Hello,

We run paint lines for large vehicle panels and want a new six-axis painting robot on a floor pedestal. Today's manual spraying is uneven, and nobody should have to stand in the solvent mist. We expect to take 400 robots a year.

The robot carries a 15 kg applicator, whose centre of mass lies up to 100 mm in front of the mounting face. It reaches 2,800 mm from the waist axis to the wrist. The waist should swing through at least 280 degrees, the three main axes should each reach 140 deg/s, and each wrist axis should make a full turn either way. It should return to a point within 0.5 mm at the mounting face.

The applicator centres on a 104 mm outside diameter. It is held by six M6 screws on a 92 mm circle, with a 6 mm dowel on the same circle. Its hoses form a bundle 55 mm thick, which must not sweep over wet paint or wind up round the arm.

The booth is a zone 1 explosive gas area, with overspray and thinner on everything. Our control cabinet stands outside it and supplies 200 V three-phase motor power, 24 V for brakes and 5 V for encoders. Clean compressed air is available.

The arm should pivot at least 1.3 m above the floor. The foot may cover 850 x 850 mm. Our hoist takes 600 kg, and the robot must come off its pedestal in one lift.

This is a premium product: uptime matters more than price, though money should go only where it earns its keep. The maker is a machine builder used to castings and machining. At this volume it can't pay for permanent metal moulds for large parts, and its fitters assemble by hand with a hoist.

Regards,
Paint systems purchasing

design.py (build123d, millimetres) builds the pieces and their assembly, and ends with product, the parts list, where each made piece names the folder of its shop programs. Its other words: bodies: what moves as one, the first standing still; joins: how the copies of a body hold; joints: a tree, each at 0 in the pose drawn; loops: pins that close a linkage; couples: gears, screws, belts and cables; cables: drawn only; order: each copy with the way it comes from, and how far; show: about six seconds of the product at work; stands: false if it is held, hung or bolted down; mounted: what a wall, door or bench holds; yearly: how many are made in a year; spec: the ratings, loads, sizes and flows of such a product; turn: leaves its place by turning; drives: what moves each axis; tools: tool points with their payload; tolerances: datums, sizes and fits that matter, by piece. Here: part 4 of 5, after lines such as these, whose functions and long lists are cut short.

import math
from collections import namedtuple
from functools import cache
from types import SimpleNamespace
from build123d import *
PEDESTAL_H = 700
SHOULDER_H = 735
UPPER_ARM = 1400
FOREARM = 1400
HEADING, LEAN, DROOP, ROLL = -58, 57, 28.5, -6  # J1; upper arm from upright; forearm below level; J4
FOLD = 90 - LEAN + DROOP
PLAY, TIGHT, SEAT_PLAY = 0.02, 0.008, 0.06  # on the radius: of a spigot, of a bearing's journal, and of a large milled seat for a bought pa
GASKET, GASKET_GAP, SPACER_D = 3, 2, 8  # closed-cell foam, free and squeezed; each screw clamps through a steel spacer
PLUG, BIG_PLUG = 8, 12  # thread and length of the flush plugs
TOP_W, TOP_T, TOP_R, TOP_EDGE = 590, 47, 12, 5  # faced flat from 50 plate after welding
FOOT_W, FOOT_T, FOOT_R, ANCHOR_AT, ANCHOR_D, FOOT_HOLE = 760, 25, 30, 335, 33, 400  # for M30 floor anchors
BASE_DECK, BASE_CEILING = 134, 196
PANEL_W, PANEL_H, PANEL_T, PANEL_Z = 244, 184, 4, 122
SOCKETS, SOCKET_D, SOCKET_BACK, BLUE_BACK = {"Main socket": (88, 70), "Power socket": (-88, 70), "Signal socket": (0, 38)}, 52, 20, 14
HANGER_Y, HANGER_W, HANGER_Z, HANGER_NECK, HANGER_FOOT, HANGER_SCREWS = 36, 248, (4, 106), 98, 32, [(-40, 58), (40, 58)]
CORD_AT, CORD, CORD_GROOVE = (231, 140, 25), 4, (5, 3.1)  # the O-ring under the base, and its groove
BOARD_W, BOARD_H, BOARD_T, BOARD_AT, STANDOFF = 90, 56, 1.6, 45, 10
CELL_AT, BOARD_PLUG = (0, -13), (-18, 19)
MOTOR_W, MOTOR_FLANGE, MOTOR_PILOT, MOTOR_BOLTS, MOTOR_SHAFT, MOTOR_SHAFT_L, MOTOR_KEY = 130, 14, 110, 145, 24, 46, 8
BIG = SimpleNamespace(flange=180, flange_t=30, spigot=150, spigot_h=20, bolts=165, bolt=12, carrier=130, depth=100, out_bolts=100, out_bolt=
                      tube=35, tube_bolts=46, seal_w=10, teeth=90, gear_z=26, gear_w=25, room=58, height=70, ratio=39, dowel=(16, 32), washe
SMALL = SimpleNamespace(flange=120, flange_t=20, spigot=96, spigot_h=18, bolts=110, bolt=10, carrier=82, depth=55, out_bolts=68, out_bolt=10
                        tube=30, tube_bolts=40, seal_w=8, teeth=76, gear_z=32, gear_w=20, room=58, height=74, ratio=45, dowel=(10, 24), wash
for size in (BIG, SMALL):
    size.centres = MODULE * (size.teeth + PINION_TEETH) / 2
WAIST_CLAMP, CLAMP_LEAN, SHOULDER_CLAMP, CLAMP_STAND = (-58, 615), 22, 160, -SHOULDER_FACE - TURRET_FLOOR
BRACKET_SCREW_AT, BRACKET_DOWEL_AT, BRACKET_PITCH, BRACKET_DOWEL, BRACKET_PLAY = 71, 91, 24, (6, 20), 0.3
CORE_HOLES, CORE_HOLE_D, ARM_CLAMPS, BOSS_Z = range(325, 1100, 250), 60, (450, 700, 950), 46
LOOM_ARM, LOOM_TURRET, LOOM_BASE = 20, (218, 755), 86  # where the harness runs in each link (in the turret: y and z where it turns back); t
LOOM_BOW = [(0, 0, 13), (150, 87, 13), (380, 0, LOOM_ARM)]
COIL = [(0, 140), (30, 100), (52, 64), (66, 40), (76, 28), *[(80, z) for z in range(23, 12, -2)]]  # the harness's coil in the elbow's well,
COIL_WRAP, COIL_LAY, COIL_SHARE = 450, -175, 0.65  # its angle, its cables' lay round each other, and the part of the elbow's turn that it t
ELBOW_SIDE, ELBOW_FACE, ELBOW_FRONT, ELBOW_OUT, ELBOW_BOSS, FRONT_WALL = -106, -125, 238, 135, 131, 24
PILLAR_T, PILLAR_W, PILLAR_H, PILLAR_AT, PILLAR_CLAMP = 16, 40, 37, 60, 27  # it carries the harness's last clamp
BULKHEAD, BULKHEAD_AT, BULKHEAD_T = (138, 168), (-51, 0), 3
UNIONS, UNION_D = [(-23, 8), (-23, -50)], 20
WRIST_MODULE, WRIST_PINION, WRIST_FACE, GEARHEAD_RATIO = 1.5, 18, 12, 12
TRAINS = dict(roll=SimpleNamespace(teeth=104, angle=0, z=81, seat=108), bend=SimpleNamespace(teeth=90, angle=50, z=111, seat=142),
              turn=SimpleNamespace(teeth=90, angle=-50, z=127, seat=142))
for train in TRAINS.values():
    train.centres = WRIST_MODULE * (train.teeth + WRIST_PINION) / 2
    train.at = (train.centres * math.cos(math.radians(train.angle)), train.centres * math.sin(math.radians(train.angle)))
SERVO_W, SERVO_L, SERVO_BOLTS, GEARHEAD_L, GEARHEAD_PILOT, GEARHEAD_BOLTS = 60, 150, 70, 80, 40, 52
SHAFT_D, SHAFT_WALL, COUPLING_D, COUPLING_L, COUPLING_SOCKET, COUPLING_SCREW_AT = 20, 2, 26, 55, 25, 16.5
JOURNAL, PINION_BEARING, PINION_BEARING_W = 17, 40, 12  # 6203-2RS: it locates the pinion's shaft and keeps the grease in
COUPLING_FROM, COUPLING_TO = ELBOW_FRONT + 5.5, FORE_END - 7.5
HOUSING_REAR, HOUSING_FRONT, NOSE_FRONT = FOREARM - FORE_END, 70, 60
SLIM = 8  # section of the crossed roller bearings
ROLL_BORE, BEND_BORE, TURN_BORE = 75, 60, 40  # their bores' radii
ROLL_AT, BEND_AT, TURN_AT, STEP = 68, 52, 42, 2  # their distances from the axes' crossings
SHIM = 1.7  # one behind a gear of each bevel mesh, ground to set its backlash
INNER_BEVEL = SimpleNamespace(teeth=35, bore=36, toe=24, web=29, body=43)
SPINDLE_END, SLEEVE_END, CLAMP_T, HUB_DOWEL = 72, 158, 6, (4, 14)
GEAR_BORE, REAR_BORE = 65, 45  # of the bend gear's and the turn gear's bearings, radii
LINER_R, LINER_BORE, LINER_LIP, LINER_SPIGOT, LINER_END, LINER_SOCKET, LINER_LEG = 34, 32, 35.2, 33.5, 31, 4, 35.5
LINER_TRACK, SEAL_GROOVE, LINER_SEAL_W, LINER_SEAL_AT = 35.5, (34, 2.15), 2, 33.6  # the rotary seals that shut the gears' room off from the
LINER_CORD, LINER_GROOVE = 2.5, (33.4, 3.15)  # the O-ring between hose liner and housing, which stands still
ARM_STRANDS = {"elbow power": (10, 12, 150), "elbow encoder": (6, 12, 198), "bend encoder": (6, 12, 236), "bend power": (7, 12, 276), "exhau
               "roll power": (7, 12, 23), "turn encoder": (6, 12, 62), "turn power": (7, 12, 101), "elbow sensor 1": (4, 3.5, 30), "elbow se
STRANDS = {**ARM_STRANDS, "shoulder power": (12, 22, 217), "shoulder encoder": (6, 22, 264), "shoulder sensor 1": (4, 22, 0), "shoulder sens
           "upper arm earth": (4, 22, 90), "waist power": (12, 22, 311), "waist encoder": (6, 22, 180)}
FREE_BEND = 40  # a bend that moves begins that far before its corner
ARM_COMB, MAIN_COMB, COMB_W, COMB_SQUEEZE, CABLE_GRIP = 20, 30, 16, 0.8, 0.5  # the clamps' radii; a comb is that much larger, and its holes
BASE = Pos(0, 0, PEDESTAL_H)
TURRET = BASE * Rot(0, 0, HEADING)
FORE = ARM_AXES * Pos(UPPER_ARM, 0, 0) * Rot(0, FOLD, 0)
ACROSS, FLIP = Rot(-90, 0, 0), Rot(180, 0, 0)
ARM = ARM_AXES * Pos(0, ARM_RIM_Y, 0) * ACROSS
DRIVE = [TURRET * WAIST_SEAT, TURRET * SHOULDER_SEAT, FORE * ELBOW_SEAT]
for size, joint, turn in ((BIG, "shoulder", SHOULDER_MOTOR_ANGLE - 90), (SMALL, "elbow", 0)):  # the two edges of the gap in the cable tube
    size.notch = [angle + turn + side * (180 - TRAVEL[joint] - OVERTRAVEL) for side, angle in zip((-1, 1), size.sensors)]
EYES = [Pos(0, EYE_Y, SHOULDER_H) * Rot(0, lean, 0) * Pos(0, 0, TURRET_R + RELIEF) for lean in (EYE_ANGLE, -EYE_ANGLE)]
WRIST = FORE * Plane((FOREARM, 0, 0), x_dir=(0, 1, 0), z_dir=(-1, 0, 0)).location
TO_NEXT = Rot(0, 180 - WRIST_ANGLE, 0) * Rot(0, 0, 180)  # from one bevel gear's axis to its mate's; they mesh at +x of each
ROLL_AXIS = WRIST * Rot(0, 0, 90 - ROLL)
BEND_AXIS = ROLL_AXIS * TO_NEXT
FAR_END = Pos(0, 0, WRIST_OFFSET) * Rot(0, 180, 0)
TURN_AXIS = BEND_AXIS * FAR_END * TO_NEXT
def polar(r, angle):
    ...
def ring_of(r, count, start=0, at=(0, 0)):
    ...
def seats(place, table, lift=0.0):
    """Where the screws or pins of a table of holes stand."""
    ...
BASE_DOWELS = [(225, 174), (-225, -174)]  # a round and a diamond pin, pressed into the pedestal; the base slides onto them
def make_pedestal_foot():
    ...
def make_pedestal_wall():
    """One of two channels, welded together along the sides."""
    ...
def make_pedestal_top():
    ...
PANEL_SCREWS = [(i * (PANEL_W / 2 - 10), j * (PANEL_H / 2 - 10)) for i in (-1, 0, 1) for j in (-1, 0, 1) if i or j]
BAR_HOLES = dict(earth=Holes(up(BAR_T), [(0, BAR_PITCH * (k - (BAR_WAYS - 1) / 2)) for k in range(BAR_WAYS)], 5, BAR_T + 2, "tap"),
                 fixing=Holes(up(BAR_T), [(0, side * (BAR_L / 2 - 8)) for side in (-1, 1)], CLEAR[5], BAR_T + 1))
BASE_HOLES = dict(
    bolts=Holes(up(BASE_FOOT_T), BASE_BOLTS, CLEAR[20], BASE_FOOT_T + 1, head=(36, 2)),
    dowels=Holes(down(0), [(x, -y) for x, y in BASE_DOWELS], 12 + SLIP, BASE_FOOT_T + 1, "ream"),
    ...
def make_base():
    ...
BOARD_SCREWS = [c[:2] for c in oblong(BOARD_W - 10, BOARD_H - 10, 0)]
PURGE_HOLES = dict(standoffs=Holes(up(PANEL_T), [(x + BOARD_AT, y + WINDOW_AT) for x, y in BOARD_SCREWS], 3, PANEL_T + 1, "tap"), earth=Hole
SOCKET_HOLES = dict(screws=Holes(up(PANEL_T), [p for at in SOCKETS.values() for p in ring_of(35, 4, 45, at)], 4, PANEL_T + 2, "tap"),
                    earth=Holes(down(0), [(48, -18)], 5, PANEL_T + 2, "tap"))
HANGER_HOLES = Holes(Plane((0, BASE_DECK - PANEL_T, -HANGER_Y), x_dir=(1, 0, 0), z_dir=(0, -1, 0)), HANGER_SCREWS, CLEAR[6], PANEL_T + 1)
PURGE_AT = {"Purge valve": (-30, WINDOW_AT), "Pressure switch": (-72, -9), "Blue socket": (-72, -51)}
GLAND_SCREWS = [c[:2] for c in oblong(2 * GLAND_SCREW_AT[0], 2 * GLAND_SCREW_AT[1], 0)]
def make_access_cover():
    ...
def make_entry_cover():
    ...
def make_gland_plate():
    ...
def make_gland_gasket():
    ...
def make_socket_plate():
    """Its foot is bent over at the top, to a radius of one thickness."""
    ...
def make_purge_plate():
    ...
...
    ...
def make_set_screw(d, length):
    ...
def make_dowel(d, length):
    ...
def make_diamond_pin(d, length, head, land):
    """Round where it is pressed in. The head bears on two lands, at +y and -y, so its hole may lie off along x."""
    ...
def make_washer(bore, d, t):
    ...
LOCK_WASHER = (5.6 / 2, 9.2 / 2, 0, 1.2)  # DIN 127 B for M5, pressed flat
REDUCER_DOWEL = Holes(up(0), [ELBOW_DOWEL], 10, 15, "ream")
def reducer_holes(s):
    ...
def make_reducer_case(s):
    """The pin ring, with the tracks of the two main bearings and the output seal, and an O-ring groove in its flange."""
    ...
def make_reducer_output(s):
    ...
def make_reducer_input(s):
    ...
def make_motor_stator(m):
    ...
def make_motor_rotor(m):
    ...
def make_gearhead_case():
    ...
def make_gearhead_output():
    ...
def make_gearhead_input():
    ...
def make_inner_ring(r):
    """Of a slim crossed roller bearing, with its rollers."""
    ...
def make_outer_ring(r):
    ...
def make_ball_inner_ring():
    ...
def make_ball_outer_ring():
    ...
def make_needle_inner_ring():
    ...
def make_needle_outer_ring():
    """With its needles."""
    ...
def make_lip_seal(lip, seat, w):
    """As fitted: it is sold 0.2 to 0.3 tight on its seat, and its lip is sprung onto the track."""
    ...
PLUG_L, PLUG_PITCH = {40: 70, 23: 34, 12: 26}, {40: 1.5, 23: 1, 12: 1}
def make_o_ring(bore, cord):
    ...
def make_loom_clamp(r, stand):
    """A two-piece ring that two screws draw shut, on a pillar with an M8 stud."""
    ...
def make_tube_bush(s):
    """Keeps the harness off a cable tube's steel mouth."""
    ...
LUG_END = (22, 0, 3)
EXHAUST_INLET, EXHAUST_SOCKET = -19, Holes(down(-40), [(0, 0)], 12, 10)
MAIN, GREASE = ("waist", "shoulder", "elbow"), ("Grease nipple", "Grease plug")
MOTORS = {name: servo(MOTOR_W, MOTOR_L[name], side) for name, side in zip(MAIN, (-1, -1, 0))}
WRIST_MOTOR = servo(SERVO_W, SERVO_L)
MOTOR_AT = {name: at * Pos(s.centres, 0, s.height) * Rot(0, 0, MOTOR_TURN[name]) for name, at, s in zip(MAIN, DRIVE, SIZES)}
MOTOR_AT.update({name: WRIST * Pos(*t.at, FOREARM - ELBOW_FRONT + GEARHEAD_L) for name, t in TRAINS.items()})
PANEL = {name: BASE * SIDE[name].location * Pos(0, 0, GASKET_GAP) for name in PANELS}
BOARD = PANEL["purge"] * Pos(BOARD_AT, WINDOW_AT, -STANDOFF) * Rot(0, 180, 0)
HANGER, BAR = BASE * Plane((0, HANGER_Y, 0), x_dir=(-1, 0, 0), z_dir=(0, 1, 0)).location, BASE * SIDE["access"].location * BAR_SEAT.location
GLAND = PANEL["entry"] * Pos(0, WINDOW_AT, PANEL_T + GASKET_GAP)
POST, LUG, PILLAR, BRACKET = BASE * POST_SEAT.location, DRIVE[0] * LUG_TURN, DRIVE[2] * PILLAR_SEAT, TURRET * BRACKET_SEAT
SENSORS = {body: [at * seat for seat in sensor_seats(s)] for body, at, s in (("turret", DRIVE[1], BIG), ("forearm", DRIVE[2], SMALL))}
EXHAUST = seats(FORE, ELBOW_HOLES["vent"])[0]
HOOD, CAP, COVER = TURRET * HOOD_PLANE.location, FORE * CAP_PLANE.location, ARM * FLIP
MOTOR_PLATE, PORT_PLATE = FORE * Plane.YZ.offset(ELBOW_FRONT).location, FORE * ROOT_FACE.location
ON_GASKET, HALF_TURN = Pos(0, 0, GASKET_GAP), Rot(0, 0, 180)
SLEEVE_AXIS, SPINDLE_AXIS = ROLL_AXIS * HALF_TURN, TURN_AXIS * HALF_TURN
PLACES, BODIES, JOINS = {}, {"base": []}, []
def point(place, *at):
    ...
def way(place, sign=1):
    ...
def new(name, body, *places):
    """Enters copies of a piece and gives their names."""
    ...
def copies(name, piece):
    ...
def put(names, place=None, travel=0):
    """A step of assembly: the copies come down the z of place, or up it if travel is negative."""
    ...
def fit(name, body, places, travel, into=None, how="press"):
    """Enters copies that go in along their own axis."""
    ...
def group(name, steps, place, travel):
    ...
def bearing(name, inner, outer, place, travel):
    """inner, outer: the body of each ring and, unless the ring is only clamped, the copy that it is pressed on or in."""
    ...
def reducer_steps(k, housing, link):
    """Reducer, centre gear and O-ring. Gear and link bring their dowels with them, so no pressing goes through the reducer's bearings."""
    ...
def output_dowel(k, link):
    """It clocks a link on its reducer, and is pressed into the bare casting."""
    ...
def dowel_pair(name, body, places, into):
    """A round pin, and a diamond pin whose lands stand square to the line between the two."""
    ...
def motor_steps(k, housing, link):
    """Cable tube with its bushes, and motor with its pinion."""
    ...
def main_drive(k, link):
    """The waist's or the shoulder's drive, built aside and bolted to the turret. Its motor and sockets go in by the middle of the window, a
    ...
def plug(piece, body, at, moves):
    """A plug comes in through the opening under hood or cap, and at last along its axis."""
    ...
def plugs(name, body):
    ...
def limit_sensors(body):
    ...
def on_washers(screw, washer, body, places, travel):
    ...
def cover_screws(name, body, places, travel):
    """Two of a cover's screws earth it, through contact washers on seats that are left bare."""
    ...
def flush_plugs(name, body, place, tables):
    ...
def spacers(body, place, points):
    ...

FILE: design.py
def panel(name, piece, fittings=()):
    at, under = PANEL[name], along(PANEL[name], -GASKET_GAP)
    plate = group(name + " plate", [put(new(piece, "base", at)), *fittings], at, 100) if fittings else [fit(piece, "base", [at], 30)]
    return [fit("Base gasket", "base", [under], 30), spacers("base", under, PANEL_SCREWS), *plate, *cover_screws("Panel screw", "base", [at * Pos(*p, PANEL_T) for p in PANEL_SCREWS], 30)]


def riser(z):
    """The harness's middle at that height, where it leans through the clamp over the waist."""
    return (WAIST_CLAMP[0] * (z - RISER_FOOT) / (WAIST_CLAMP[1] - RISER_FOOT), 0, z)


def coil(fold):
    """The coil's corners, with the elbow that far from mid-range: it widens as it unwinds."""
    wrap = COIL_WRAP - COIL_SHARE * fold
    return [(*polar(r * COIL_WRAP / wrap, 90 - wrap * (1 - k / (len(COIL) - 1))), z) for k, (r, z) in enumerate(COIL)]


# The harness is clamped on both sides of each joint, and has no twist when the joint stands in mid-range. At the waist it twists from the base's bend up to the leaning clamp,
# and at the shoulder along the axis from the arm's bow to the bracket; the free bend at one end of each stretch gives the outer cables their length.
# At the elbow it is heat-set to a coil round the axis, which winds and unwinds like a clock spring. The coil's PTFE wear sleeve isn't drawn
RISER_FOOT = WAIST_CLAMP[1] + WAIST_CLAMP[0] / math.tan(math.radians(CLAMP_LEAN))
RISER_SHARE = (WAIST_CLAMP[1] - RISER_FOOT) / (WAIST_CLAMP[1] - LOOM_BASE)
# Each corner of the harness has its body, frame and place, and the twist on the way to it.
ARM_LOOM = [("forearm", FORE, (0, -6, 0), 0), ("forearm", PILLAR, (PILLAR_AT, 0, PILLAR_CLAMP - COMB_W), 0),
            *[("upper arm", ARM * Pos(UPPER_ARM, 0), at, COIL_LAY / (len(COIL) - 1) if k else (1 - COIL_SHARE) * FOLD) for k, at in enumerate(coil(FOLD))],
            *[("upper arm", ARM, (UPPER_ARM - x, y, z), 0) for x, y, z in LOOM_BOW[1:]], *[("upper arm", ARM, at, 0) for at in LOOM_BOW[::-1]]]
HOOD_LOOM = [("turret", TURRET, (0, SHOULDER_CLAMP - COMB_W, SHOULDER_H), -LEAN), ("turret", TURRET, (0, LOOM_TURRET[0], SHOULDER_H), 0),
             ("turret", TURRET * Pos(0, LOOM_TURRET[0]), riser(LOOM_TURRET[1]), 0), ("turret", TURRET, riser(LOOM_TURRET[1]), 0)]
WAIST_LOOM = [("turret", TURRET, riser(WAIST_CLAMP[1] - COMB_W), 0), ("turret", TURRET, riser(RISER_FOOT), RISER_SHARE * HEADING),
              ("base", BASE, (0, 0, LOOM_BASE), (1 - RISER_SHARE) * HEADING), ("base", BASE, (0, -85, LOOM_BASE), 0)]
LOOM = ARM_LOOM + HOOD_LOOM + WAIST_LOOM


def strand(r, angle):
    """The corners of a cable that keeps its place in the loom, from the elbow down to the base."""
    line = [Vector(point(place, *at)) for _, place, at, _ in LOOM]
    x, z = polar(r, angle)
    off = Vector(point(FORE, x, 0, z)) - FORE.position
    corners = [line[0] + off]
    for a, b, c, (*_, twist) in zip(line, line[1:], line[2:], LOOM[1:]):
        u, v = (b - a).normalized(), (c - b).normalized()
        off = off.rotate(Axis((0, 0, 0), u), twist)
        shift = off.dot(v) / (1 + u.dot(v))
        corners.append(b + off - u * shift)
        off -= (u + v) * shift
    return [(body, p) for (body, *_), p in zip(LOOM, corners + [line[-1] + off])]


def comb_seat(middle):
    """The place of a comb at that point of the loom, turned so that its holes meet the strands."""
    core, side = ([p for _, p in strand(r, 0)] for r in (0, 1))
    k = min(range(len(core) - 1), key=lambda k: Edge.make_line(*core[k:k + 2]).distance_to(middle))
    run = (core[k + 1] - core[k]).normalized()
    return along(Plane(middle, x_dir=run.cross(side[k] - core[k]).cross(run), z_dir=run).location, -COMB_W / 2)


def loom_clamps(name, body, places):
    (r, stand), clamps = CLAMPS[name], fit(name, body, places, 20)
    return [clamps, *[fit("Arm comb" if r == ARM_COMB else "Main comb", body, [comb_seat(along(at, stand).position)], -20, ring, "clamp") for at, ring in zip(places, clamps["put"])]]


def harness_points(body, place, holes, clamp=None, screw="Earth screw"):
    """A casting's or plate's earth screw, on a spot that is left bare, and its harness clamps."""
    steps = [fit(name, body, seats(place, holes["earth"], z), 20) for name, z in (("Earth lug", 0), ("Lock washer", 1), (screw, 1 + LOCK_WASHER[3]))]
    return steps + (loom_clamps(clamp, body, seats(place, holes["clamp"])) if clamp else [])


def hub_dowels(body, place, holes, z, travel, into):
    """Dowels across the joint face at z, pressed into its steel side."""
    return fit("Hub dowel", body, [place * Pos(*p, z - HUB_DOWEL[1] / 2) for p in holes["dowels"].points], travel, into)


def turn_bearings(inner, outer, place):
    return [bearing("Turn bearing", inner, (outer, None), along(place, z), 100) for z in (0, SLIM)]


def liner_bend(body, place):
    liner = new("Liner bend", body, place)
    steps = [put(liner)]
    for leg in (place, place * TO_NEXT):
        collar = fit("Liner collar", body, [leg], 20, liner[0], "glue")
        steps += [collar, fit("Liner seal", body, [along(leg, LINER_SEAL_AT + LINER_SEAL_W / 2) * FLIP], -10, collar["put"][0])]
    return {"group": body + " liner", "steps": steps}


def shaft_axis(name):
    """A wrist shaft's frame, turned so that its pinion meshes."""
    t = TRAINS[name]
    return WRIST * Pos(*t.at) * Rot(0, 0, t.angle + 180 + (180 + (t.angle - 90 + ROLL) * t.teeth) / WRIST_PINION)


def gearmotor(name):
    at, shaft = MOTOR_AT[name] * Pos(0, 0, -GEARHEAD_L), shaft_axis(name) * Pos(0, 0, FOREARM - ELBOW_FRONT)
    return group(name + " gearmotor", [
        put(new("Gearhead case", "forearm", at) + new("Gearhead output", name + " shaft", shaft) + new("Gearhead input", name + " rotor", at)),
        put(new("Wrist motor", "forearm", MOTOR_AT[name]) + new("Wrist rotor", name + " rotor", MOTOR_AT[name]), at, 40),
        fit("Wrist motor screw", "forearm", seats(MOTOR_AT[name], WRIST_MOTOR.bolts), 170)], at, 50)


def drive_shaft(name):
    at, body = shaft_axis(name), name + " shaft"
    tube = new("Drive tube", body, at * Pos(0, 0, FOREARM - COUPLING_TO + COUPLING_L - COUPLING_SOCKET))
    front, rear = at * Pos(0, 0, FOREARM - COUPLING_TO), at * Pos(0, 0, FOREARM - COUPLING_FROM) * FLIP
    return group(name + " drive shaft", [put(tube), *[fit(piece, body, [end], -40, tube[0], "weld") for piece, end in (("Spline sleeve", front), ("Shaft end", rear))],  # TIG, all round
                                         *[fit("Shaft set screw", body, seats(rear, t, -PLAY), 20) for t in COUPLING_SCREWS]], at, -50)


def pinion_steps(name):
    """Both bearings are pressed onto the pinion on the bench. The housing is warmed to 100 C to take it, and shrinks onto the outer rings."""
    at, body, pinion = shaft_axis(name), name + " shaft", name.title() + " pinion"
    seated = (body, pinion + "-1"), ("forearm", "Wrist housing-1")
    return group(name + " pinion", [put(new(pinion, body, at)), bearing("Needle bearing", *seated, along(at, TRAINS[name].seat), 160),
                                    bearing("Pinion bearing", *seated, along(at, HOUSING_REAR - PINION_BEARING_W), 60), fit("Circlip", body, [along(at, CLIP_GROOVE[1])], 50)], at, 160)


def along(place, z):
    return place * Pos(0, 0, z)


CLAMPS = {"Base clamp": (MAIN_COMB, BASE_DECK - LOOM_BASE), "Turret clamp": (MAIN_COMB, CLAMP_STAND), "Arm clamp": (ARM_COMB, BOSS_Z - LOOM_ARM),
          "Elbow clamp": (ARM_COMB, PILLAR_AT - PILLAR_T / 2)}
WASHERS = {"Output washer": BIG.washer, "Elbow washer": SMALL.washer, "Root washer": (10.5, 20, 2), "Wrist washer": (8.4, 16, 1.6), "Contact washer": (5.3, 9, 0.6)}
# Socket cap screws are grade 12.9, and in aluminium threads are tightened as 8.8. Screws and plugs are set with medium thread locker, which also seals the holes that go through.
# The case bolts hold the main reducers by friction: they take the whole thread of the turret's wall, and are tightened as 10.9, to 137 N m
# Machined faces with no gasket or O-ring get flange sealant; the wrist is packed with conductive grease, which drains static through its bearings; none of these is drawn
# Each crossed roller ring is nipped by its clamp ring, which is faced to suit; they are drawn flush
# The harness is drawn in, through its combs, before the plugs go on and with the clamps' rings open; they are shut with waist, shoulder and elbow in mid-range; the steps leave that out
ORDER = [
    put(new("Pedestal foot", "base", Pos(0, 0, 0))),
    *[fit("Pedestal wall", "base", [Pos(0, 0, FOOT_T) * Rot(0, 0, turn)], 50, "Pedestal foot-1", "weld") for turn in (0, 180)],  # MAG fillets
    fit("Pedestal top", "base", [Pos(0, 0, PEDESTAL_H - TOP_T)], 50, "Pedestal wall-1", "weld"),
    *dowel_pair("Base", "base", [BASE * Pos(*p, -20) for p in BASE_DOWELS], "Pedestal top-1"),
    fit("Base seal", "base", [along(BASE, CORD / 2 - CORD_GROOVE[1])], 30),
    *group("base and turret", [
        put(new("Turret", "turret", TURRET)), *harness_points("turret", TURRET, TURRET_HOLES, "Turret clamp"),
        fit("Bracket dowel", "turret", seats(BRACKET, BRACKET_HOLES["dowels"], -BRACKET_DOWEL[1]), 30, "Turret-1"),
        *[fit("Lifting eye", "turret", [TURRET * at], 40) for at in EYES], *flush_plugs("Blanking plug", "turret", TURRET, TURRET_PLUGS),
        *main_drive(0, "base"),
        fit("Waist ring", "turret", DRIVE[:1], -160), fit("Ring screw", "turret", seats(DRIVE[0], RING_HOLES), 40),
        fit("Lug dowel", "turret", seats(DRIVE[0], CASE_HOLES["lug_dowels"], -20), 60, "Gear case-1"),
        put(new("Stop lug", "turret", LUG), LUG * LUG_SEAT.location, 60), fit("Lug screw", "turret", seats(LUG, LUG_HOLES["screws"]), 80),
        *group("dowelled base", [put(new("Base", "base", BASE)), output_dowel(0, "base")], BASE, -120),
        *on_washers("Output bolt", "Output washer", "base", seats(BASE, BASE_HOLES["output"]), 200),
        *harness_points("base", BASE, BASE_HOLES, "Base clamp"),
        *group("sockets", [put(new("Socket plate", "base", HANGER)), *[fit(name, "base", [HANGER * Pos(*at, PANEL_T)], 40) for name, at in SOCKETS.items()],
                           fit("Socket screw", "base", seats(HANGER, SOCKET_HOLES["screws"], 4), 40), *harness_points("base", HANGER, SOCKET_HOLES, screw="Plate earth screw")], BASE, -150),
        fit("Hanger screw", "base", seats(HANGER, HANGER_HOLES), 150)], BASE, 60),
    fit("Base bolt", "base", seats(BASE, BASE_HOLES["bolts"]), 60),
    *group("waist stop", [put(new("Stop post", "base", POST)), *[fit("Buffer", "base", seats(POST, POST_HOLES[side]), 20) for side in ("left", "right")]], POST, 40),
    fit("Post screw", "base", seats(POST, POST_HOLES["bolts"]), 60),
    *main_drive(1, "upper arm"), *limit_sensors("turret"),
    *group("shoulder clamp", [put(new("Clamp bracket", "turret", BRACKET)), *loom_clamps("Turret clamp", "turret", seats(BRACKET, BRACKET_HOLES["clamp"]))], BRACKET, 300),
    fit("Bracket screw", "turret", seats(BRACKET, BRACKET_HOLES["screws"]), 260),
    *group("dowelled arm", [put(new("Upper arm", "upper arm", ARM)), output_dowel(1, "upper arm"), output_dowel(2, "upper arm")], ARM, -150),
    *on_washers("Output bolt", "Output washer", "upper arm", seats(ARM, ARM_HOLES["shoulder"]), 120),
    *harness_points("upper arm", ARM, ARM_HOLES, "Arm clamp"),
    *group("elbow", [
        put(new("Elbow housing", "forearm", FORE)), *dowel_pair("Root", "forearm", seats(FORE, ELBOW_HOLES["dowels"], -10), "Elbow housing-1"),
        fit("Elbow tube seal", "forearm", [DRIVE[2] * Pos(0, 0, SMALL.height) * FLIP], -200, "Elbow housing-1"),
        *group("elbow reducer", [*reducer_steps(2, "forearm", "upper arm"), fit("Case dowel", "forearm", seats(DRIVE[2], REDUCER_DOWEL, -15), 30, "Elbow reducer case-1")], DRIVE[2], -80),
        fit("Elbow case screw", "forearm", seats(DRIVE[2], reducer_holes(SMALL)["case"]), 80),
        fit("Exhaust valve", "forearm", [EXHAUST], 60), fit("Blanking plug", "forearm", seats(FORE, ELBOW_HOLES["lifting"]), 20),
        fit("Transport eye", "forearm", seats(FORE, ELBOW_HOLES["eye"]), 40),
        *harness_points("forearm", FORE, ELBOW_HOLES), *limit_sensors("forearm"),
        *[fit(name, "forearm", [at], 20) for name, at in zip(GREASE, seats(FORE, ELBOW_HOLES["grease"]))],
        *motor_steps(2, "forearm", "upper arm"),
        {"group": "elbow clamp", "steps": [put(new("Clamp pillar", "forearm", PILLAR)), *loom_clamps("Elbow clamp", "forearm", seats(PILLAR, PILLAR_HOLES["clamp"]))]},
        {"put": ["@elbow clamp"], "path": [way(PILLAR, 30), way(MOTOR_PLATE, 25), way(PILLAR, 200)]},
        fit("Pillar screw", "forearm", seats(PILLAR, PILLAR_HOLES["screws"]), 60)], ARM, 100),
    *on_washers("Elbow output screw", "Elbow washer", "upper arm", seats(ARM, ARM_HOLES["elbow"]), 190),
    *group("wrist motors", [put(new("Motor plate", "forearm", MOTOR_PLATE)), *[step for name in TRAINS for step in gearmotor(name)],
                            fit("Gearhead screw", "forearm", seats(MOTOR_PLATE, PLATE_HOLES["gearheads"]), 50)], MOTOR_PLATE, 260),
    *[step for name in TRAINS for step in drive_shaft(name)],
    *group("dowelled forearm", [put(new("Forearm", "forearm", FORE)),
                                fit("Wrist dowel", "forearm", seats(FORE, FOREARM_HOLES["dowels"], DOWEL_PROUD - WRIST_DOWEL[1]), 30, "Forearm-1")], MOTOR_PLATE, 1000),
    *on_washers("Root bolt", "Root washer", "forearm", seats(FORE, FOREARM_HOLES["root"]), 60),
    *group("bulkhead", [put(new("Bulkhead", "forearm", PORT_PLATE)), fit("Hose union", "forearm", [PORT_PLATE * Pos(*p) for p in UNIONS], -20),
                        fit("Union nut", "forearm", [PORT_PLATE * Pos(*p, BULKHEAD_T) for p in UNIONS], 20)], PORT_PLATE, 200),  # on a bare face, which earths it
    fit("Bulkhead screw", "forearm", [PORT_PLATE * Pos(*p, BULKHEAD_T) for p in BULKHEAD_SCREWS], 30),
    *group("wrist", [
        put(new("Wrist housing", "forearm", WRIST)),
        *flush_plugs("Flush plug", "forearm", WRIST, [HOUSING_HOLES["vent"]]),
        *group("roll", [
            put(new("Roll body", "roll body", ROLL_AXIS)),
            *group("bend", [
                put(new("Bend body", "bend body", BEND_AXIS)), fit("Grease nipple", "bend body", seats(BEND_AXIS, BEND_BODY_HOLES["grease"]), 20),
                fit("Bend ring", "roll body", [BEND_AXIS], -30), fit("Bend seal", "roll body", [along(BEND_AXIS, BEND_FACE + 4) * FLIP], 30, "Bend ring-1"),
                bearing("Bend bearing", ("bend body", None), ("roll body", None), along(BEND_AXIS, BEND_AT), -30),
                *group("idler", [put(new("Idler", "idler", BEND_AXIS)), *turn_bearings(("idler", "Idler-1"), "bend body", along(BEND_AXIS, TURN_AT)),
                                 fit("Idler crown", "idler", [BEND_AXIS * FAR_END], -30, "Idler-1")], BEND_AXIS, -60),
                *group("bend bevel", [put(new("Bend bevel", "bend body", BEND_AXIS)), hub_dowels("bend body", BEND_AXIS, BEND_BEVEL_HOLES, BEND_AT, 20, "Bend bevel-1")], BEND_AXIS, -50),
                fit("Bevel screw", "bend body", seats(BEND_AXIS, BEND_BEVEL_HOLES["screws"]), 40),
                liner_bend("roll body", ROLL_AXIS), put(["@roll body liner"], BEND_AXIS, -50),
                liner_bend("bend body", BEND_AXIS * FAR_END), {"put": ["@bend body liner"], "path": [way(BEND_AXIS, LINER_LEG - INNER_BEVEL.toe + 0.2), way(TURN_AXIS, 120)]},
                *group("spindle", [put(new("Spindle", "flange", SPINDLE_AXIS)), fit("Turn shim", "flange", [along(TURN_AXIS, TURN_AT - SHIM)], 40),
                                   *turn_bearings(("flange", "Spindle-1"), "bend body", along(TURN_AXIS, TURN_AT)),
                                   hub_dowels("flange", SPINDLE_AXIS, SPINDLE_HOLES, SPINDLE_END, 20, "Spindle-1")], TURN_AXIS, 60),
                *group("turn ring", [put(new("Turn ring", "bend body", TURN_AXIS)), fit("Turn seal", "bend body", [along(TURN_AXIS, SNOUT_FACE + 4) * FLIP], 20, "Turn ring-1")], TURN_AXIS, 40),
                fit("Ring clamp screw", "bend body", seats(TURN_AXIS, TURN_RING_HOLES), 30),
                fit("Tool flange", "flange", [SPINDLE_AXIS], 40), fit("Flange screw", "flange", seats(SPINDLE_AXIS, FLANGE_HOLES["screws"]), 30)], BEND_AXIS, 80),
            fit("Ring clamp screw", "roll body", seats(BEND_AXIS, BEND_RING_HOLES), 20),
            *group("nose", [put(new("Wrist nose", "forearm", WRIST)), fit("Roll seal", "forearm", [along(WRIST, NOSE_FRONT + NOSE_LIP)], 20, "Wrist nose-1")], WRIST, 40),
            bearing("Roll bearing", ("roll body", None), ("forearm", None), along(ROLL_AXIS, ROLL_AT), 30),
            *group("bend sleeve", [put(new("Bend sleeve", "bend sleeve", SLEEVE_AXIS)), fit("Bend shim", "bend sleeve", [along(ROLL_AXIS, ROLL_AT + STEP - SHIM)], 30),
                                   bearing("Bend bearing", ("bend sleeve", "Bend sleeve-1"), ("roll body", None), along(ROLL_AXIS, ROLL_AT + STEP), 30)], WRIST, 60),
            *group("roll gear", [put(new("Roll gear", "roll body", ROLL_AXIS)), hub_dowels("roll body", ROLL_AXIS, ROLL_GEAR_HOLES, NECK_END, -20, "Roll gear-1")], WRIST, 30),
            fit("Roll gear screw", "roll body", seats(ROLL_AXIS, ROLL_GEAR_HOLES["screws"]), 40),
            *group("turn sleeve", [put(new("Turn sleeve", "turn sleeve", SLEEVE_AXIS)), fit("Turn shim", "turn sleeve", [along(ROLL_AXIS, SLEEVE_PAIR - SHIM)], 100),
                                   *turn_bearings(("turn sleeve", "Turn sleeve-1"), "bend sleeve", along(ROLL_AXIS, SLEEVE_PAIR)),
                                   *[fit("Key", "turn sleeve", [SLEEVE_AXIS * seat.location], 10, "Turn sleeve-1") for seat in SLEEVE_KEYS]], WRIST, 90),
            *group("bend driver", [put(new("Bend driver", "bend sleeve", ROLL_AXIS)), fit("Drive pin", "bend sleeve", seats(ROLL_AXIS, DRIVE_PINS, -10), 30, "Bend driver-1")], WRIST, 90),
            fit("Driver screw", "bend sleeve", seats(ROLL_AXIS, DRIVER_SCREWS), 90),
            *group("bend gear", [put(new("Bend gear", "bend gear", ROLL_AXIS)),
                                 bearing("Bend gear bearing", ("bend gear", "Bend gear-1"), ("forearm", None), along(ROLL_AXIS, GEAR_HUB), -20)], WRIST, 70),
            *group("turn gear", [put(new("Turn gear", "turn gear", SLEEVE_AXIS)),
                                 bearing("Turn gear bearing", ("turn gear", "Turn gear-1"), ("forearm", None), along(ROLL_AXIS, HOUSING_FLOOR), 20)], WRIST, 90),
            fit("Sleeve circlip", "turn sleeve", [along(ROLL_AXIS, SLEEVE_GROOVE[1])], 20)], WRIST, -100),
        fit("Nose screw", "forearm", seats(WRIST, NOSE_HOLES), 30),
        *[step for name in TRAINS for step in pinion_steps(name)],
        *group("hose liner", [put(new("Hose liner", "forearm", WRIST)), fit("Liner O-ring", "forearm", [along(WRIST, LINER_CORD_AT)], -LINER_CORD_AT),
                              fit("Liner seal", "forearm", [along(WRIST, SLEEVE_SEAL_AT - LINER_SEAL_W / 2)], -SLEEVE_SEAL_AT, "Hose liner-1")], WRIST, 200)],
        WRIST, -80),
    *on_washers("Wrist bolt", "Wrist washer", "forearm", seats(FORE, FOREARM_HOLES["wrist"]), 50), fit("Flute screw", "forearm", seats(WRIST, HOUSING_HOLES["corners"]), 120),
    *flush_plugs("Flush plug", "forearm", FORE, FOREARM_PLUGS),
    *[plug("Sensor plug", "turret", seats(at, SENSOR_HOLES["socket"])[0], [(0, 350, 0)]) for at in SENSORS["turret"]],
    *[plug("Sensor plug", "forearm", seats(at, SENSOR_HOLES["socket"])[0], [*aside, (0, 250, 0)])
      for at, aside in zip(SENSORS["forearm"][::-1], ([(-45, 0, 45)], [(-15, 0, 30)]))],
    plug("Sensor plug", "forearm", seats(EXHAUST, EXHAUST_SOCKET)[0], [(0, 25, 0), (-130, 0, 22), (0, 250, 0)]),
    *[step for name in reversed(MOTOR_AT) for step in plugs(name, "turret" if name in MAIN[:2] else "forearm")],

    *group("earth bar", [put(new("Earth bar", "base", BAR)), *harness_points("base", BAR, BAR_HOLES, screw="Plate earth screw")], BAR, 40),
    fit("Bar screw", "base", seats(BAR, BAR_HOLES["fixing"]), 40),
    *panel("entry", "Entry cover"), fit("Gland gasket", "base", [along(GLAND, -GASKET_GAP)], 30), spacers("base", along(GLAND, -GASKET_GAP), GLAND_SCREWS),
    *group("gland", [put(new("Gland plate", "base", GLAND)), fit("Cable gland", "base", [along(GLAND, PANEL_T)], 30), fit("Gland nut", "base", [GLAND * FLIP], 30)], GLAND, 40),
    *cover_screws("Gland screw", "base", [GLAND * Pos(*p, PANEL_T) for p in GLAND_SCREWS], 30),
    *panel("purge", "Purge plate", [*[fit(name, "base", [PANEL["purge"] * Pos(*at)], -40) for name, at in PURGE_AT.items()],
                                    fit("Panel nut", "base", [PANEL["purge"] * Pos(*at, PANEL_T) for at in PURGE_AT.values()], 30),
                                    fit("Standoff", "base", [BOARD * Pos(*p, -STANDOFF) for p in BOARD_SCREWS], 20), fit("Battery board", "base", [BOARD], 20),
                                    fit("Board screw", "base", [BOARD * Pos(*p, BOARD_T) for p in BOARD_SCREWS], 20),
                                    *harness_points("base", PANEL["purge"], PURGE_HOLES, screw="Plate earth screw")]),
    *panel("access", "Access cover"),
    *[step for name, piece, body, at, holes in (("Hood", "Hood", "turret", HOOD, HOOD_HOLES), ("Cap", "Elbow cap", "forearm", CAP, CAP_HOLES), ("Arm", "Arm cover", "upper arm", COVER, COVER_HOLES))
      for step in (fit(name + " gasket", body, [at], 250), spacers(body, at, holes.points), fit(piece, body, [at * ON_GASKET], 250), *cover_screws(name + " screw", body, seats(at * ON_GASKET, holes), 40))],
]
JOINS += [["Pedestal top-1", "Pedestal wall-2", "weld"], ["Pedestal wall-1", "Pedestal wall-2", "weld"]]

# ---------------------------------------------------------------- harness
def cable(d, finish, corners):
    """Rounds the corners to 3.5 diameters, and those of the upper arm's coil and bows as widely as their sides allow."""
    (first, a), (last, z) = corners[0], corners[-1]
    through = [[first, list(a), list((corners[1][1] - a).normalized())]]
    for (_, a), (body, b), (_, c) in zip(corners, corners[1:], corners[2:]):
        u, v = (b - a).normalized(), (c - b).normalized()
        reach = max(3.5 * d * math.tan(math.radians(u.get_angle(v)) / 2), min(FREE_BEND, 0.49 * (b - a).length, 0.49 * (c - b).length) if body == "upper arm" else 8)
        through += [[body, list(b - u * reach), list(u)], [body, list(b + v * reach), list(v)]]
    return {"d": d, "finish": finish, "through": through + [[last, list(z), list((z - corners[-2][1]).normalized())]]}


def lead(body, place, *heights):
    return [(body, Vector(point(place, 0, 0, h))) for h in heights]


def from_elbow(start, run):
    """Leads from inside the elbow housing square to the elbow's axis, and on along a strand."""
    level = Vector(way(ARM, (start[-1][1] - run[0][1]).dot(Vector(way(ARM)))))
    return start + [("forearm", run[0][1] + level)] + run[1:]


def in_turret(*corners):
    return [("turret", Vector(point(TURRET, *at))) for at in corners]


def from_turret(start, run, rise):
    """Leads from inside the turret to a strand, that far above the clamp over the waist, and on along it."""
    (_, top), (body, below), *rest = run[-len(WAIST_LOOM) - 1:]
    return start + [(body, below + (top - below).normalized() * (COMB_W + rise)), (body, below), *rest]


def in_base(*corners):
    return [("base", Vector(point(BASE, *at))) for at in corners]


def past_clamp(run, length):
    """A strand that goes on straight behind the base's clamp."""
    return run[:-1] + [("base", run[-1][1] - Vector(0, length, 0))]


def to_pole(name, straight):
    socket, r, angle = POLES[name]
    return lead("base", HANGER * Pos(*SOCKETS[socket + " socket"], PANEL_T - SOCKET_BACK) * Pos(*polar(r, angle)), -straight, 0)


def to_blue_socket(n, straight):
    return lead("base", PANEL["purge"] * Pos(*PURGE_AT["Blue socket"], -BLUE_BACK) * Pos(*ring_of(7, 7)[n]), -straight, 0)


def to_earth_bar(name, run):
    lug = seats(BAR, BAR_HOLES["earth"])[BAR_WIRES.index(name)] * Pos(*LUG_END)
    return cable(4, "#9acd32 rubber", run + [("base", Vector(point(lug, straight, 0, 0))) for straight in (20, 0)])


def from_lug(body, lug, rise=32):
    return [(body, Vector(point(lug * Pos(*LUG_END), *step))) for step in ((0, 0, 0), (18, 0, 0), (28, 0, rise))]


def earth_wires():
    """Each ends under a screw of its own on the earth bar."""
    turret, base, hanger, arm, forearm, *_, purge = PLACES["Earth lug"]
    loom = {name: past_clamp(strand(*at), 25) for name, (_, *at) in STRANDS.items()}
    runs = {"purge plate": from_lug("base", purge), "base": from_lug("base", base), "socket plate": from_lug("base", hanger) + in_base((-60, -160, 18)),
            "upper arm": from_lug("upper arm", arm) + [("upper arm", Vector(point(ARM, -40, -25, 12)))] + loom["upper arm earth"][len(ARM_LOOM) - 1:],
            "turret": from_turret(from_lug("turret", turret), loom["turret earth"], 160),
            "forearm": from_elbow(from_lug("forearm", forearm, 52), loom["forearm earth"]), "cabinet": to_pole("earth", 170)[::-1]}
    return [to_earth_bar(name, run) for name, run in runs.items()]


def motor_cable(motor, k):
    """k is 0 for power and brake, 1 for the encoder. Behind the base's clamp the cable turns back to its socket."""
    name, socket = f"{motor} {('power', 'encoder')[k]}", MOTORS.get(motor, WRIST_MOTOR).sockets[k]
    at, tail, (d, *place) = seats(MOTOR_AT[motor], socket)[0], PLUG_L[socket.d], STRANDS[name]
    run = past_clamp(strand(*place), 4 * d)
    if name in TURRET_WAYS:
        straight, corners, rise = TURRET_WAYS[name]
        run = from_turret(lead("turret", at, tail, tail + straight) + in_turret(*corners), run, rise)
    elif motor == "elbow":
        run = lead("forearm", at, tail, tail + 11) + run
    else:
        run = from_elbow(lead("forearm", at, tail, tail + 25), run)
    return cable(d, ("orange rubber", "green rubber")[k], run + to_pole(name, HANGER_Y + PANEL_T - SOCKET_BACK - run[-1][1].Y))


def earth_core(motor):
    """A large motor's earth core lies in the sheath of its cable as far as the base's clamp, and goes on alone to the earth bar."""
    *sheathed, (body, last, _) = motor_cable(motor, 0)["through"][:-5]
    core = to_earth_bar(motor + " motor", [(body, Vector(last)), past_clamp(strand(*STRANDS[motor + " power"][1:]), 25)[-1]])
    return {**core, "through": sheathed + core["through"]}


def sensor_cable(n, name):
    """From a sensor of shoulder or elbow, or from the exhaust valve's switch."""
    at, tail, run = PLACES["Sensor plug"][n], PLUG_L[12], past_clamp(strand(*STRANDS[name][1:]), 20)
    if name not in ARM_STRANDS:
        run = from_turret(lead("turret", at, tail, tail + 15), run, 130 + 15 * n)
    else:
        run = from_elbow(lead("forearm", at, tail, tail + (40 if name == "exhaust" else 15)), run)
    return cable(4, "blue rubber", run + in_base((-135, -105, 92 + 5 * n)) + to_blue_socket(n + 2, 85))


TURRET_WAYS = {"waist power": (50, [(-125, 235, 570), (-85, 145, 615), (-45, 45, 685)], 45), "shoulder power": (55, [], 90),  # straight behind the plug, corners, and rise over the clamp
               "waist encoder": (25, [(-50, 160, 420), (-95, 155, 545), (-90, 105, 605)], 40), "shoulder encoder": (15, [(-45, 45, 655)], 35)}
POLES = {"shoulder power": ("Main", 12, 270), "waist power": ("Main", 12, 90), "earth": ("Main", 18, 0),  # socket, radius and angle
         "elbow power": ("Power", 13, 270), "roll power": ("Power", 13, 90), "bend power": ("Power", 13, 0), "turn power": ("Power", 13, 180), "back-up": ("Signal", 18, 350),
         **{name + " encoder": ("Signal", 18, angle) for name, angle in dict(waist=270, shoulder=195, elbow=310, roll=155, bend=230, turn=25).items()}}
BAR_WIRES = ["purge plate", "cabinet", "base", "socket plate", "upper arm", "turret", "forearm", "shoulder motor", "waist motor"]  # the tenth way is for the booth's own bond
CABLES = [*[motor_cable(motor, k) for motor in MOTOR_AT for k in (0, 1)], *earth_wires(), *map(earth_core, MAIN[:2]),
          *[sensor_cable(n, name) for n, name in enumerate(("shoulder sensor 1", "shoulder sensor 2", "elbow sensor 2", "elbow sensor 1", "exhaust"))],
          cable(4, "blue rubber", lead("base", PANEL["purge"] * Pos(*PURGE_AT["Purge valve"]) * Pos(0, -12), -66, -84) + to_blue_socket(0, 70)),
          cable(4, "blue rubber", lead("base", PANEL["purge"] * Pos(*PURGE_AT["Pressure switch"]), -40, -59) + to_blue_socket(1, 45)),
          cable(4, "blue rubber", lead("base", BOARD * Pos(*BOARD_PLUG), BOARD_T, 45) + in_base((-150, -40, 35)) + to_pole("back-up", 60))]

SCREWS = {"Base bolt": (20, 45), "Output bolt": (16, 55), "Case bolt": (12, 130), "Keeper screw": (12, 50), "Post screw": (10, 35), "Elbow output screw": (10, 40), "Root bolt": (10, 45),
          "Motor screw": (8, 25), "Lug screw": (12, 35), "Elbow case screw": (SMALL.bolt, 40), "Wrist bolt": (8, 35), "Gear screw": (6, 20), "Ring screw": (6, 25), "Flute screw": (6, 40),
          "Tube screw": (5, 16), "Arm screw": (5, 20), "Gearhead screw": (5, 16), "Wrist motor screw": (5, 16), "Nose screw": (4, 25), "Socket screw": (4, 8), "Driver screw": (4, 20),
          "Board screw": (3, 6), "Bevel screw": (3, 16), "Flange screw": (3, 12), "Ring clamp screw": (3, 10), "Roll gear screw": (3, 25), "Earth screw": (5, 12), "Grease plug": (6, 8, True),
          "Plate earth screw": (5, 8), "Pillar screw": (6, 45), "Sensor screw": (3, 16), "Panel screw": (5, 12, True), "Hood screw": (5, 20, True), "Cap screw": (5, 20, True), "Bulkhead screw": (4, 12, True),
          "Hanger screw": (6, 16), "Bracket screw": (6, 20), "Bar screw": (5, 16), "Gland screw": (5, 12, True)}
DOWELS = {"Base dowel": (12, 35), "Case dowel": (10, 30), "Root dowel": (8, 32), "Wrist dowel": WRIST_DOWEL, "Gear dowel": (6, 20), "Hub dowel": HUB_DOWEL,
          "Lug dowel": (20, 40), "Bracket dowel": BRACKET_DOWEL, "Main output dowel": BIG.dowel, "Elbow output dowel": SMALL.dowel}
DIAMOND_PINS = {"Base diamond pin": (*DOWELS["Base dowel"], 15, 2), "Case diamond pin": (*DOWELS["Case dowel"], 15, 2.5),
                "Root diamond pin": (*DOWELS["Root dowel"], 22, 2)}  # diameter, length, head, land
SET_SCREWS = {"Pinion set screw": (5, 8), "Shaft set screw": (6, 6), "Flush plug": (PLUG, PLUG), "Blanking plug": (BIG_PLUG, BIG_PLUG)}
O_RINGS = {"Main O-ring": (2 * BIG.spigot + 5, 3), "Elbow O-ring": (2 * SMALL.spigot + 5, 3), "Motor O-ring": (MOTOR_PILOT - 4, 2)}  # FKM
LINER_O_RING = (67, LINER_CORD)
EYE_BOLTS = {"Lifting eye": ((16, 27, 35, 63), 700, 273), "Transport eye": ((20, 30, 40, 72), 1200, 430)}  # sizes, rating in kg, grams
SLIM_BEARINGS = {"Roll bearing": (ROLL_BORE, 230), "Bend bearing": (BEND_BORE, 184), "Turn bearing": (TURN_BORE, 122)}  # bore's radius, grams
BALL_RINGS = {"Bend gear bearing": (GEAR_BORE, 150), "Turn gear bearing": (REAR_BORE, 106)}
SEALS = {"Tube seal": (BIG.tube, BIG.tube + 10, BIG.seal_w), "Elbow tube seal": (SMALL.tube, SMALL.tube + 10, SMALL.seal_w)}  # in the purged rooms, where no thinner comes
WRIST_SEALS = {"Roll seal": (SEAL_TRACK, ROLL_LAND, 4), "Bend seal": (BEND_BORE + 2.5, BEND_BORE + 6, 3.5), "Turn seal": (TURN_BORE + 3, TURN_BORE + 6, 3.5),
               "Liner seal": (LINER_TRACK, SEAL_GROOVE[0], LINER_SEAL_W)}

if __name__ == "__main__":
    assembly = Compound(children=[
        *copies("Pedestal foot", make_pedestal_foot()),  # Pedestal foot
        *copies("Pedestal wall", make_pedestal_wall()),  # Pedestal wall
        *copies("Pedestal top", make_pedestal_top()),  # Pedestal top
        *copies("Base", make_base()),  # Base
        *copies("Turret", make_turret()),  # Turret
        *copies("Hood", make_hood()),  # Hood
        *copies("Gear case", make_gear_case()),  # Gear case
        *copies("Waist ring", make_waist_ring()),  # Waist ring
        *copies("Upper arm", make_upper_arm()),  # Upper arm
        *copies("Elbow housing", make_elbow_housing()),  # Elbow housing
        *copies("Elbow cap", make_elbow_cap()),  # Elbow cap
        *copies("Forearm", make_forearm()),  # Forearm
        *copies("Wrist housing", make_wrist_housing()),  # Wrist housing
        *copies("Roll body", make_roll_body()),  # Roll body
        *copies("Bend body", make_bend_body()),  # Bend body
        *copies("Arm cover", make_arm_cover()),  # Arm cover
        *copies("Motor plate", make_motor_plate()),  # Motor plate
        *copies("Wrist nose", make_wrist_nose()),  # Wrist nose
        *copies("Access cover", make_access_cover()),  # Access cover
        *copies("Socket plate", make_socket_plate()),  # Socket plate
        *copies("Entry cover", make_entry_cover()),  # Entry cover
        *copies("Gland plate", make_gland_plate()),  # Gland plate
        *copies("Earth bar", make_earth_bar()),  # Earth bar
        *copies("Purge plate", make_purge_plate()),  # Purge plate
        *copies("Bulkhead", make_bulkhead()),  # Bulkhead
        *copies("Stop post", make_stop_post()),  # Stop post
        *copies("Stop lug", make_stop_lug()),  # Stop lug
        *copies("Clamp pillar", make_clamp_pillar()),  # Clamp pillar
        *copies("Clamp bracket", make_clamp_bracket()),  # Clamp bracket
        *copies("Drive tube", make_drive_tube()),  # Drive tube
        *copies("Shaft end", make_shaft_end()),  # Shaft end
        *copies("Spline sleeve", make_spline_sleeve()),  # Spline sleeve
        *copies("Cable tube", make_cable_tube()),  # Cable tube
        *copies("Elbow tube", make_elbow_tube()),  # Elbow tube
        *copies("Bend driver", make_bend_driver()),  # Bend driver
        *copies("Bend shim", make_bend_shim()),  # Bend shim
        *copies("Turn shim", make_turn_shim()),  # Turn shim
        *copies("Bend ring", make_bend_ring()),  # Bend ring
        *copies("Turn ring", make_turn_ring()),  # Turn ring
        *copies("Centre gear", make_centre_gear()),  # Centre gear
        *copies("Elbow gear", make_elbow_gear()),  # Elbow gear
        *copies("Motor pinion", make_motor_pinion()),  # Motor pinion
        *copies("Roll pinion", make_roll_pinion()),  # Roll pinion
        *copies("Bend pinion", make_bend_pinion()),  # Bend pinion
        *copies("Turn pinion", make_turn_pinion()),  # Turn pinion
        *copies("Roll gear", make_roll_gear()),  # Roll gear
        *copies("Bend gear", make_bend_gear()),  # Bend gear
        *copies("Turn gear", make_turn_gear()),  # Turn gear
        *copies("Bend sleeve", make_bend_sleeve()),  # Bend sleeve
        *copies("Bend bevel", make_bend_bevel()),  # Bend bevel
        *copies("Turn sleeve", make_turn_sleeve()),  # Turn sleeve
        *copies("Idler", make_idler()),  # Idler
        *copies("Idler crown", make_idler_crown()),  # Idler crown
        *copies("Spindle", make_spindle()),  # Spindle
        *copies("Tool flange", make_tool_flange()),  # Tool flange
        *copies("Hose liner", make_hose_liner()),  # Hose liner
        *copies("Liner bend", make_liner_bend()),  # Liner bend
        *copies("Liner collar", make_liner_collar()),  # Liner collar
        *copies("Base gasket", make_base_gasket()),  # Base gasket
        *copies("Gland gasket", make_gland_gasket()),  # Gland gasket
        *copies("Hood gasket", make_hood_gasket()),  # Hood gasket
        *copies("Arm gasket", make_arm_gasket()),  # Arm gasket
        *copies("Cap gasket", make_cap_gasket()),  # Cap gasket
        *copies("Arm comb", make_arm_comb()),  # Arm comb
        *copies("Main comb", make_main_comb()),  # Main comb
        *copies("Battery board", make_battery_board()),  # Battery board
        *copies("Base bolt", make_screw(*SCREWS["Base bolt"])),  # Base bolt
        *copies("Output bolt", make_screw(*SCREWS["Output bolt"])),  # Output bolt
        *copies("Case bolt", make_screw(*SCREWS["Case bolt"])),  # Case bolt
        *copies("Keeper screw", make_screw(*SCREWS["Keeper screw"])),  # Keeper screw
        *copies("Post screw", make_screw(*SCREWS["Post screw"])),  # Post screw
        *copies("Elbow output screw", make_screw(*SCREWS["Elbow output screw"])),  # Elbow output screw
        *copies("Root bolt", make_screw(*SCREWS["Root bolt"])),  # Root bolt
        *copies("Motor screw", make_screw(*SCREWS["Motor screw"])),  # Motor screw
        *copies("Lug screw", make_screw(*SCREWS["Lug screw"])),  # Lug screw
        *copies("Elbow case screw", make_screw(*SCREWS["Elbow case screw"])),  # Elbow case screw
        *copies("Wrist bolt", make_screw(*SCREWS["Wrist bolt"])),  # Wrist bolt
        *copies("Gear screw", make_screw(*SCREWS["Gear screw"])),  # Gear screw
        *copies("Ring screw", make_screw(*SCREWS["Ring screw"])),  # Ring screw
        *copies("Flute screw", make_screw(*SCREWS["Flute screw"])),  # Flute screw
        *copies("Tube screw", make_screw(*SCREWS["Tube screw"])),  # Tube screw
        *copies("Arm screw", make_screw(*SCREWS["Arm screw"])),  # Arm screw
        *copies("Gearhead screw", make_screw(*SCREWS["Gearhead screw"])),  # Gearhead screw
        *copies("Wrist motor screw", make_screw(*SCREWS["Wrist motor screw"])),  # Wrist motor screw
        *copies("Nose screw", make_screw(*SCREWS["Nose screw"])),  # Nose screw
        *copies("Socket screw", make_screw(*SCREWS["Socket screw"])),  # Socket screw
        *copies("Driver screw", make_screw(*SCREWS["Driver screw"])),  # Driver screw
        *copies("Board screw", make_screw(*SCREWS["Board screw"])),  # Board screw
        *copies("Bevel screw", make_screw(*SCREWS["Bevel screw"])),  # Bevel screw
        *copies("Flange screw", make_screw(*SCREWS["Flange screw"])),  # Flange screw
        *copies("Ring clamp screw", make_screw(*SCREWS["Ring clamp screw"])),  # Ring clamp screw
        *copies("Roll gear screw", make_screw(*SCREWS["Roll gear screw"])),  # Roll gear screw
        *copies("Earth screw", make_screw(*SCREWS["Earth screw"])),  # Earth screw
        *copies("Plate earth screw", make_screw(*SCREWS["Plate earth screw"])),  # Plate earth screw
        *copies("Pillar screw", make_screw(*SCREWS["Pillar screw"])),  # Pillar screw
        *copies("Sensor screw", make_screw(*SCREWS["Sensor screw"])),  # Sensor screw
        *copies("Grease plug", make_screw(*SCREWS["Grease plug"])),  # Grease plug
        *copies("Panel screw", make_screw(*SCREWS["Panel screw"])),  # Panel screw
        *copies("Hood screw", make_screw(*SCREWS["Hood screw"])),  # Hood screw
        *copies("Cap screw", make_screw(*SCREWS["Cap screw"])),  # Cap screw
        *copies("Bulkhead screw", make_screw(*SCREWS["Bulkhead screw"])),  # Bulkhead screw
        *copies("Hanger screw", make_screw(*SCREWS["Hanger screw"])),  # Hanger screw
        *copies("Bracket screw", make_screw(*SCREWS["Bracket screw"])),  # Bracket screw
        *copies("Bar screw", make_screw(*SCREWS["Bar screw"])),  # Bar screw
        *copies("Gland screw", make_screw(*SCREWS["Gland screw"])),  # Gland screw
        *copies("Base dowel", make_dowel(*DOWELS["Base dowel"])),  # Base dowel
        *copies("Case dowel", make_dowel(*DOWELS["Case dowel"])),  # Case dowel
        *copies("Root dowel", make_dowel(*DOWELS["Root dowel"])),  # Root dowel
        *copies("Wrist dowel", make_dowel(*DOWELS["Wrist dowel"])),  # Wrist dowel
        *copies("Gear dowel", make_dowel(*DOWELS["Gear dowel"])),  # Gear dowel
        *copies("Hub dowel", make_dowel(*DOWELS["Hub dowel"])),  # Hub dowel
        *copies("Lug dowel", make_dowel(*DOWELS["Lug dowel"])),  # Lug dowel
        *copies("Bracket dowel", make_dowel(*DOWELS["Bracket dowel"])),  # Bracket dowel
        *copies("Main output dowel", make_dowel(*DOWELS["Main output dowel"])),  # Main output dowel
        *copies("Elbow output dowel", make_dowel(*DOWELS["Elbow output dowel"])),  # Elbow output dowel
        *copies("Base diamond pin", make_diamond_pin(*DIAMOND_PINS["Base diamond pin"])),  # Base diamond pin
        *copies("Case diamond pin", make_diamond_pin(*DIAMOND_PINS["Case diamond pin"])),  # Case diamond pin
        *copies("Root diamond pin", make_diamond_pin(*DIAMOND_PINS["Root diamond pin"])),  # Root diamond pin
        *copies("Output washer", make_washer(*WASHERS["Output washer"])),  # Output washer
        *copies("Elbow washer", make_washer(*WASHERS["Elbow washer"])),  # Elbow washer
        *copies("Root washer", make_washer(*WASHERS["Root washer"])),  # Root washer
        *copies("Wrist washer", make_washer(*WASHERS["Wrist washer"])),  # Wrist washer
        *copies("Contact washer", make_washer(*WASHERS["Contact washer"])),  # Contact washer
        *copies("Main O-ring", make_o_ring(*O_RINGS["Main O-ring"])),  # Main O-ring
        *copies("Elbow O-ring", make_o_ring(*O_RINGS["Elbow O-ring"])),  # Elbow O-ring
        *copies("Motor O-ring", make_o_ring(*O_RINGS["Motor O-ring"])),  # Motor O-ring
        *copies("Liner O-ring", make_o_ring(*LINER_O_RING)),  # Liner O-ring
        *copies("Base clamp", make_loom_clamp(*CLAMPS["Base clamp"])),  # Base clamp
        *copies("Turret clamp", make_loom_clamp(*CLAMPS["Turret clamp"])),  # Turret clamp
        *copies("Arm clamp", make_loom_clamp(*CLAMPS["Arm clamp"])),  # Arm clamp
        *copies("Elbow clamp", make_loom_clamp(*CLAMPS["Elbow clamp"])),  # Elbow clamp
        *copies("Tube bush", make_tube_bush(BIG)),  # Tube bush
        *copies("Elbow bush", make_tube_bush(SMALL)),  # Elbow bush
        *copies("Tube seal", make_lip_seal(*SEALS["Tube seal"])),  # Tube seal
        *copies("Elbow tube seal", make_lip_seal(*SEALS["Elbow tube seal"])),  # Elbow tube seal
        *copies("Roll seal", make_lip_seal(*WRIST_SEALS["Roll seal"])),  # Roll seal
        *copies("Bend seal", make_lip_seal(*WRIST_SEALS["Bend seal"])),  # Bend seal
        *copies("Turn seal", make_lip_seal(*WRIST_SEALS["Turn seal"])),  # Turn seal
        *copies("Liner seal", make_lip_seal(*WRIST_SEALS["Liner seal"])),  # Liner seal
        *copies("Roll bearing inner ring", make_inner_ring(ROLL_BORE)),  # Roll bearing inner ring
        *copies("Roll bearing outer ring", make_outer_ring(ROLL_BORE)),  # Roll bearing outer ring
        *copies("Bend bearing inner ring", make_inner_ring(BEND_BORE)),  # Bend bearing inner ring
        *copies("Bend bearing outer ring", make_outer_ring(BEND_BORE)),  # Bend bearing outer ring
        *copies("Turn bearing inner ring", make_inner_ring(TURN_BORE)),  # Turn bearing inner ring
        *copies("Turn bearing outer ring", make_outer_ring(TURN_BORE)),  # Turn bearing outer ring
        *copies("Bend gear bearing inner ring", make_inner_ring(GEAR_BORE)),  # Bend gear bearing inner ring
        *copies("Bend gear bearing outer ring", make_outer_ring(GEAR_BORE)),  # Bend gear bearing outer ring
        *copies("Turn gear bearing inner ring", make_inner_ring(REAR_BORE)),  # Turn gear bearing inner ring
        *copies("Turn gear bearing outer ring", make_outer_ring(REAR_BORE)),  # Turn gear bearing outer ring
        *copies("Main reducer case", make_reducer_case(BIG)),  # Main reducer case
        *copies("Main reducer output", make_reducer_output(BIG)),  # Main reducer output
        *copies("Main reducer input", make_reducer_input(BIG)),  # Main reducer input
        *copies("Elbow reducer case", make_reducer_case(SMALL)),  # Elbow reducer case
        *copies("Elbow reducer output", make_reducer_output(SMALL)),  # Elbow reducer output
        *copies("Elbow reducer input", make_reducer_input(SMALL)),  # Elbow reducer input
        *copies("Waist motor", make_motor_stator(MOTORS["waist"])),  # Waist motor
        *copies("Waist rotor", make_motor_rotor(MOTORS["waist"])),  # Waist rotor
        *copies("Shoulder motor", make_motor_stator(MOTORS["shoulder"])),  # Shoulder motor
        *copies("Shoulder rotor", make_motor_rotor(MOTORS["shoulder"])),  # Shoulder rotor
        *copies("Elbow motor", make_motor_stator(MOTORS["elbow"])),  # Elbow motor
        *copies("Elbow rotor", make_motor_rotor(MOTORS["elbow"])),  # Elbow rotor
        *copies("Wrist motor", make_motor_stator(WRIST_MOTOR)),  # Wrist motor
        *copies("Wrist rotor", make_motor_rotor(WRIST_MOTOR)),  # Wrist rotor
        *copies("Gearhead case", make_gearhead_case()),  # Gearhead case
        *copies("Gearhead output", make_gearhead_output()),  # Gearhead output
        *copies("Gearhead input", make_gearhead_input()),  # Gearhead input
        *copies("Pinion bearing inner ring", make_ball_inner_ring()),  # Pinion bearing inner ring
        *copies("Pinion bearing outer ring", make_ball_outer_ring()),  # Pinion bearing outer ring
        *copies("Needle bearing inner ring", make_needle_inner_ring()),  # Needle bearing inner ring
        *copies("Needle bearing outer ring", make_needle_outer_ring()),  # Needle bearing outer ring
        *copies("Pinion set screw", make_set_screw(*SET_SCREWS["Pinion set screw"])),  # Pinion set screw
        *copies("Shaft set screw", make_set_screw(*SET_SCREWS["Shaft set screw"])),  # Shaft set screw
        *copies("Flush plug", make_set_screw(*SET_SCREWS["Flush plug"])),  # Flush plug
        *copies("Blanking plug", make_set_screw(*SET_SCREWS["Blanking plug"])),  # Blanking plug
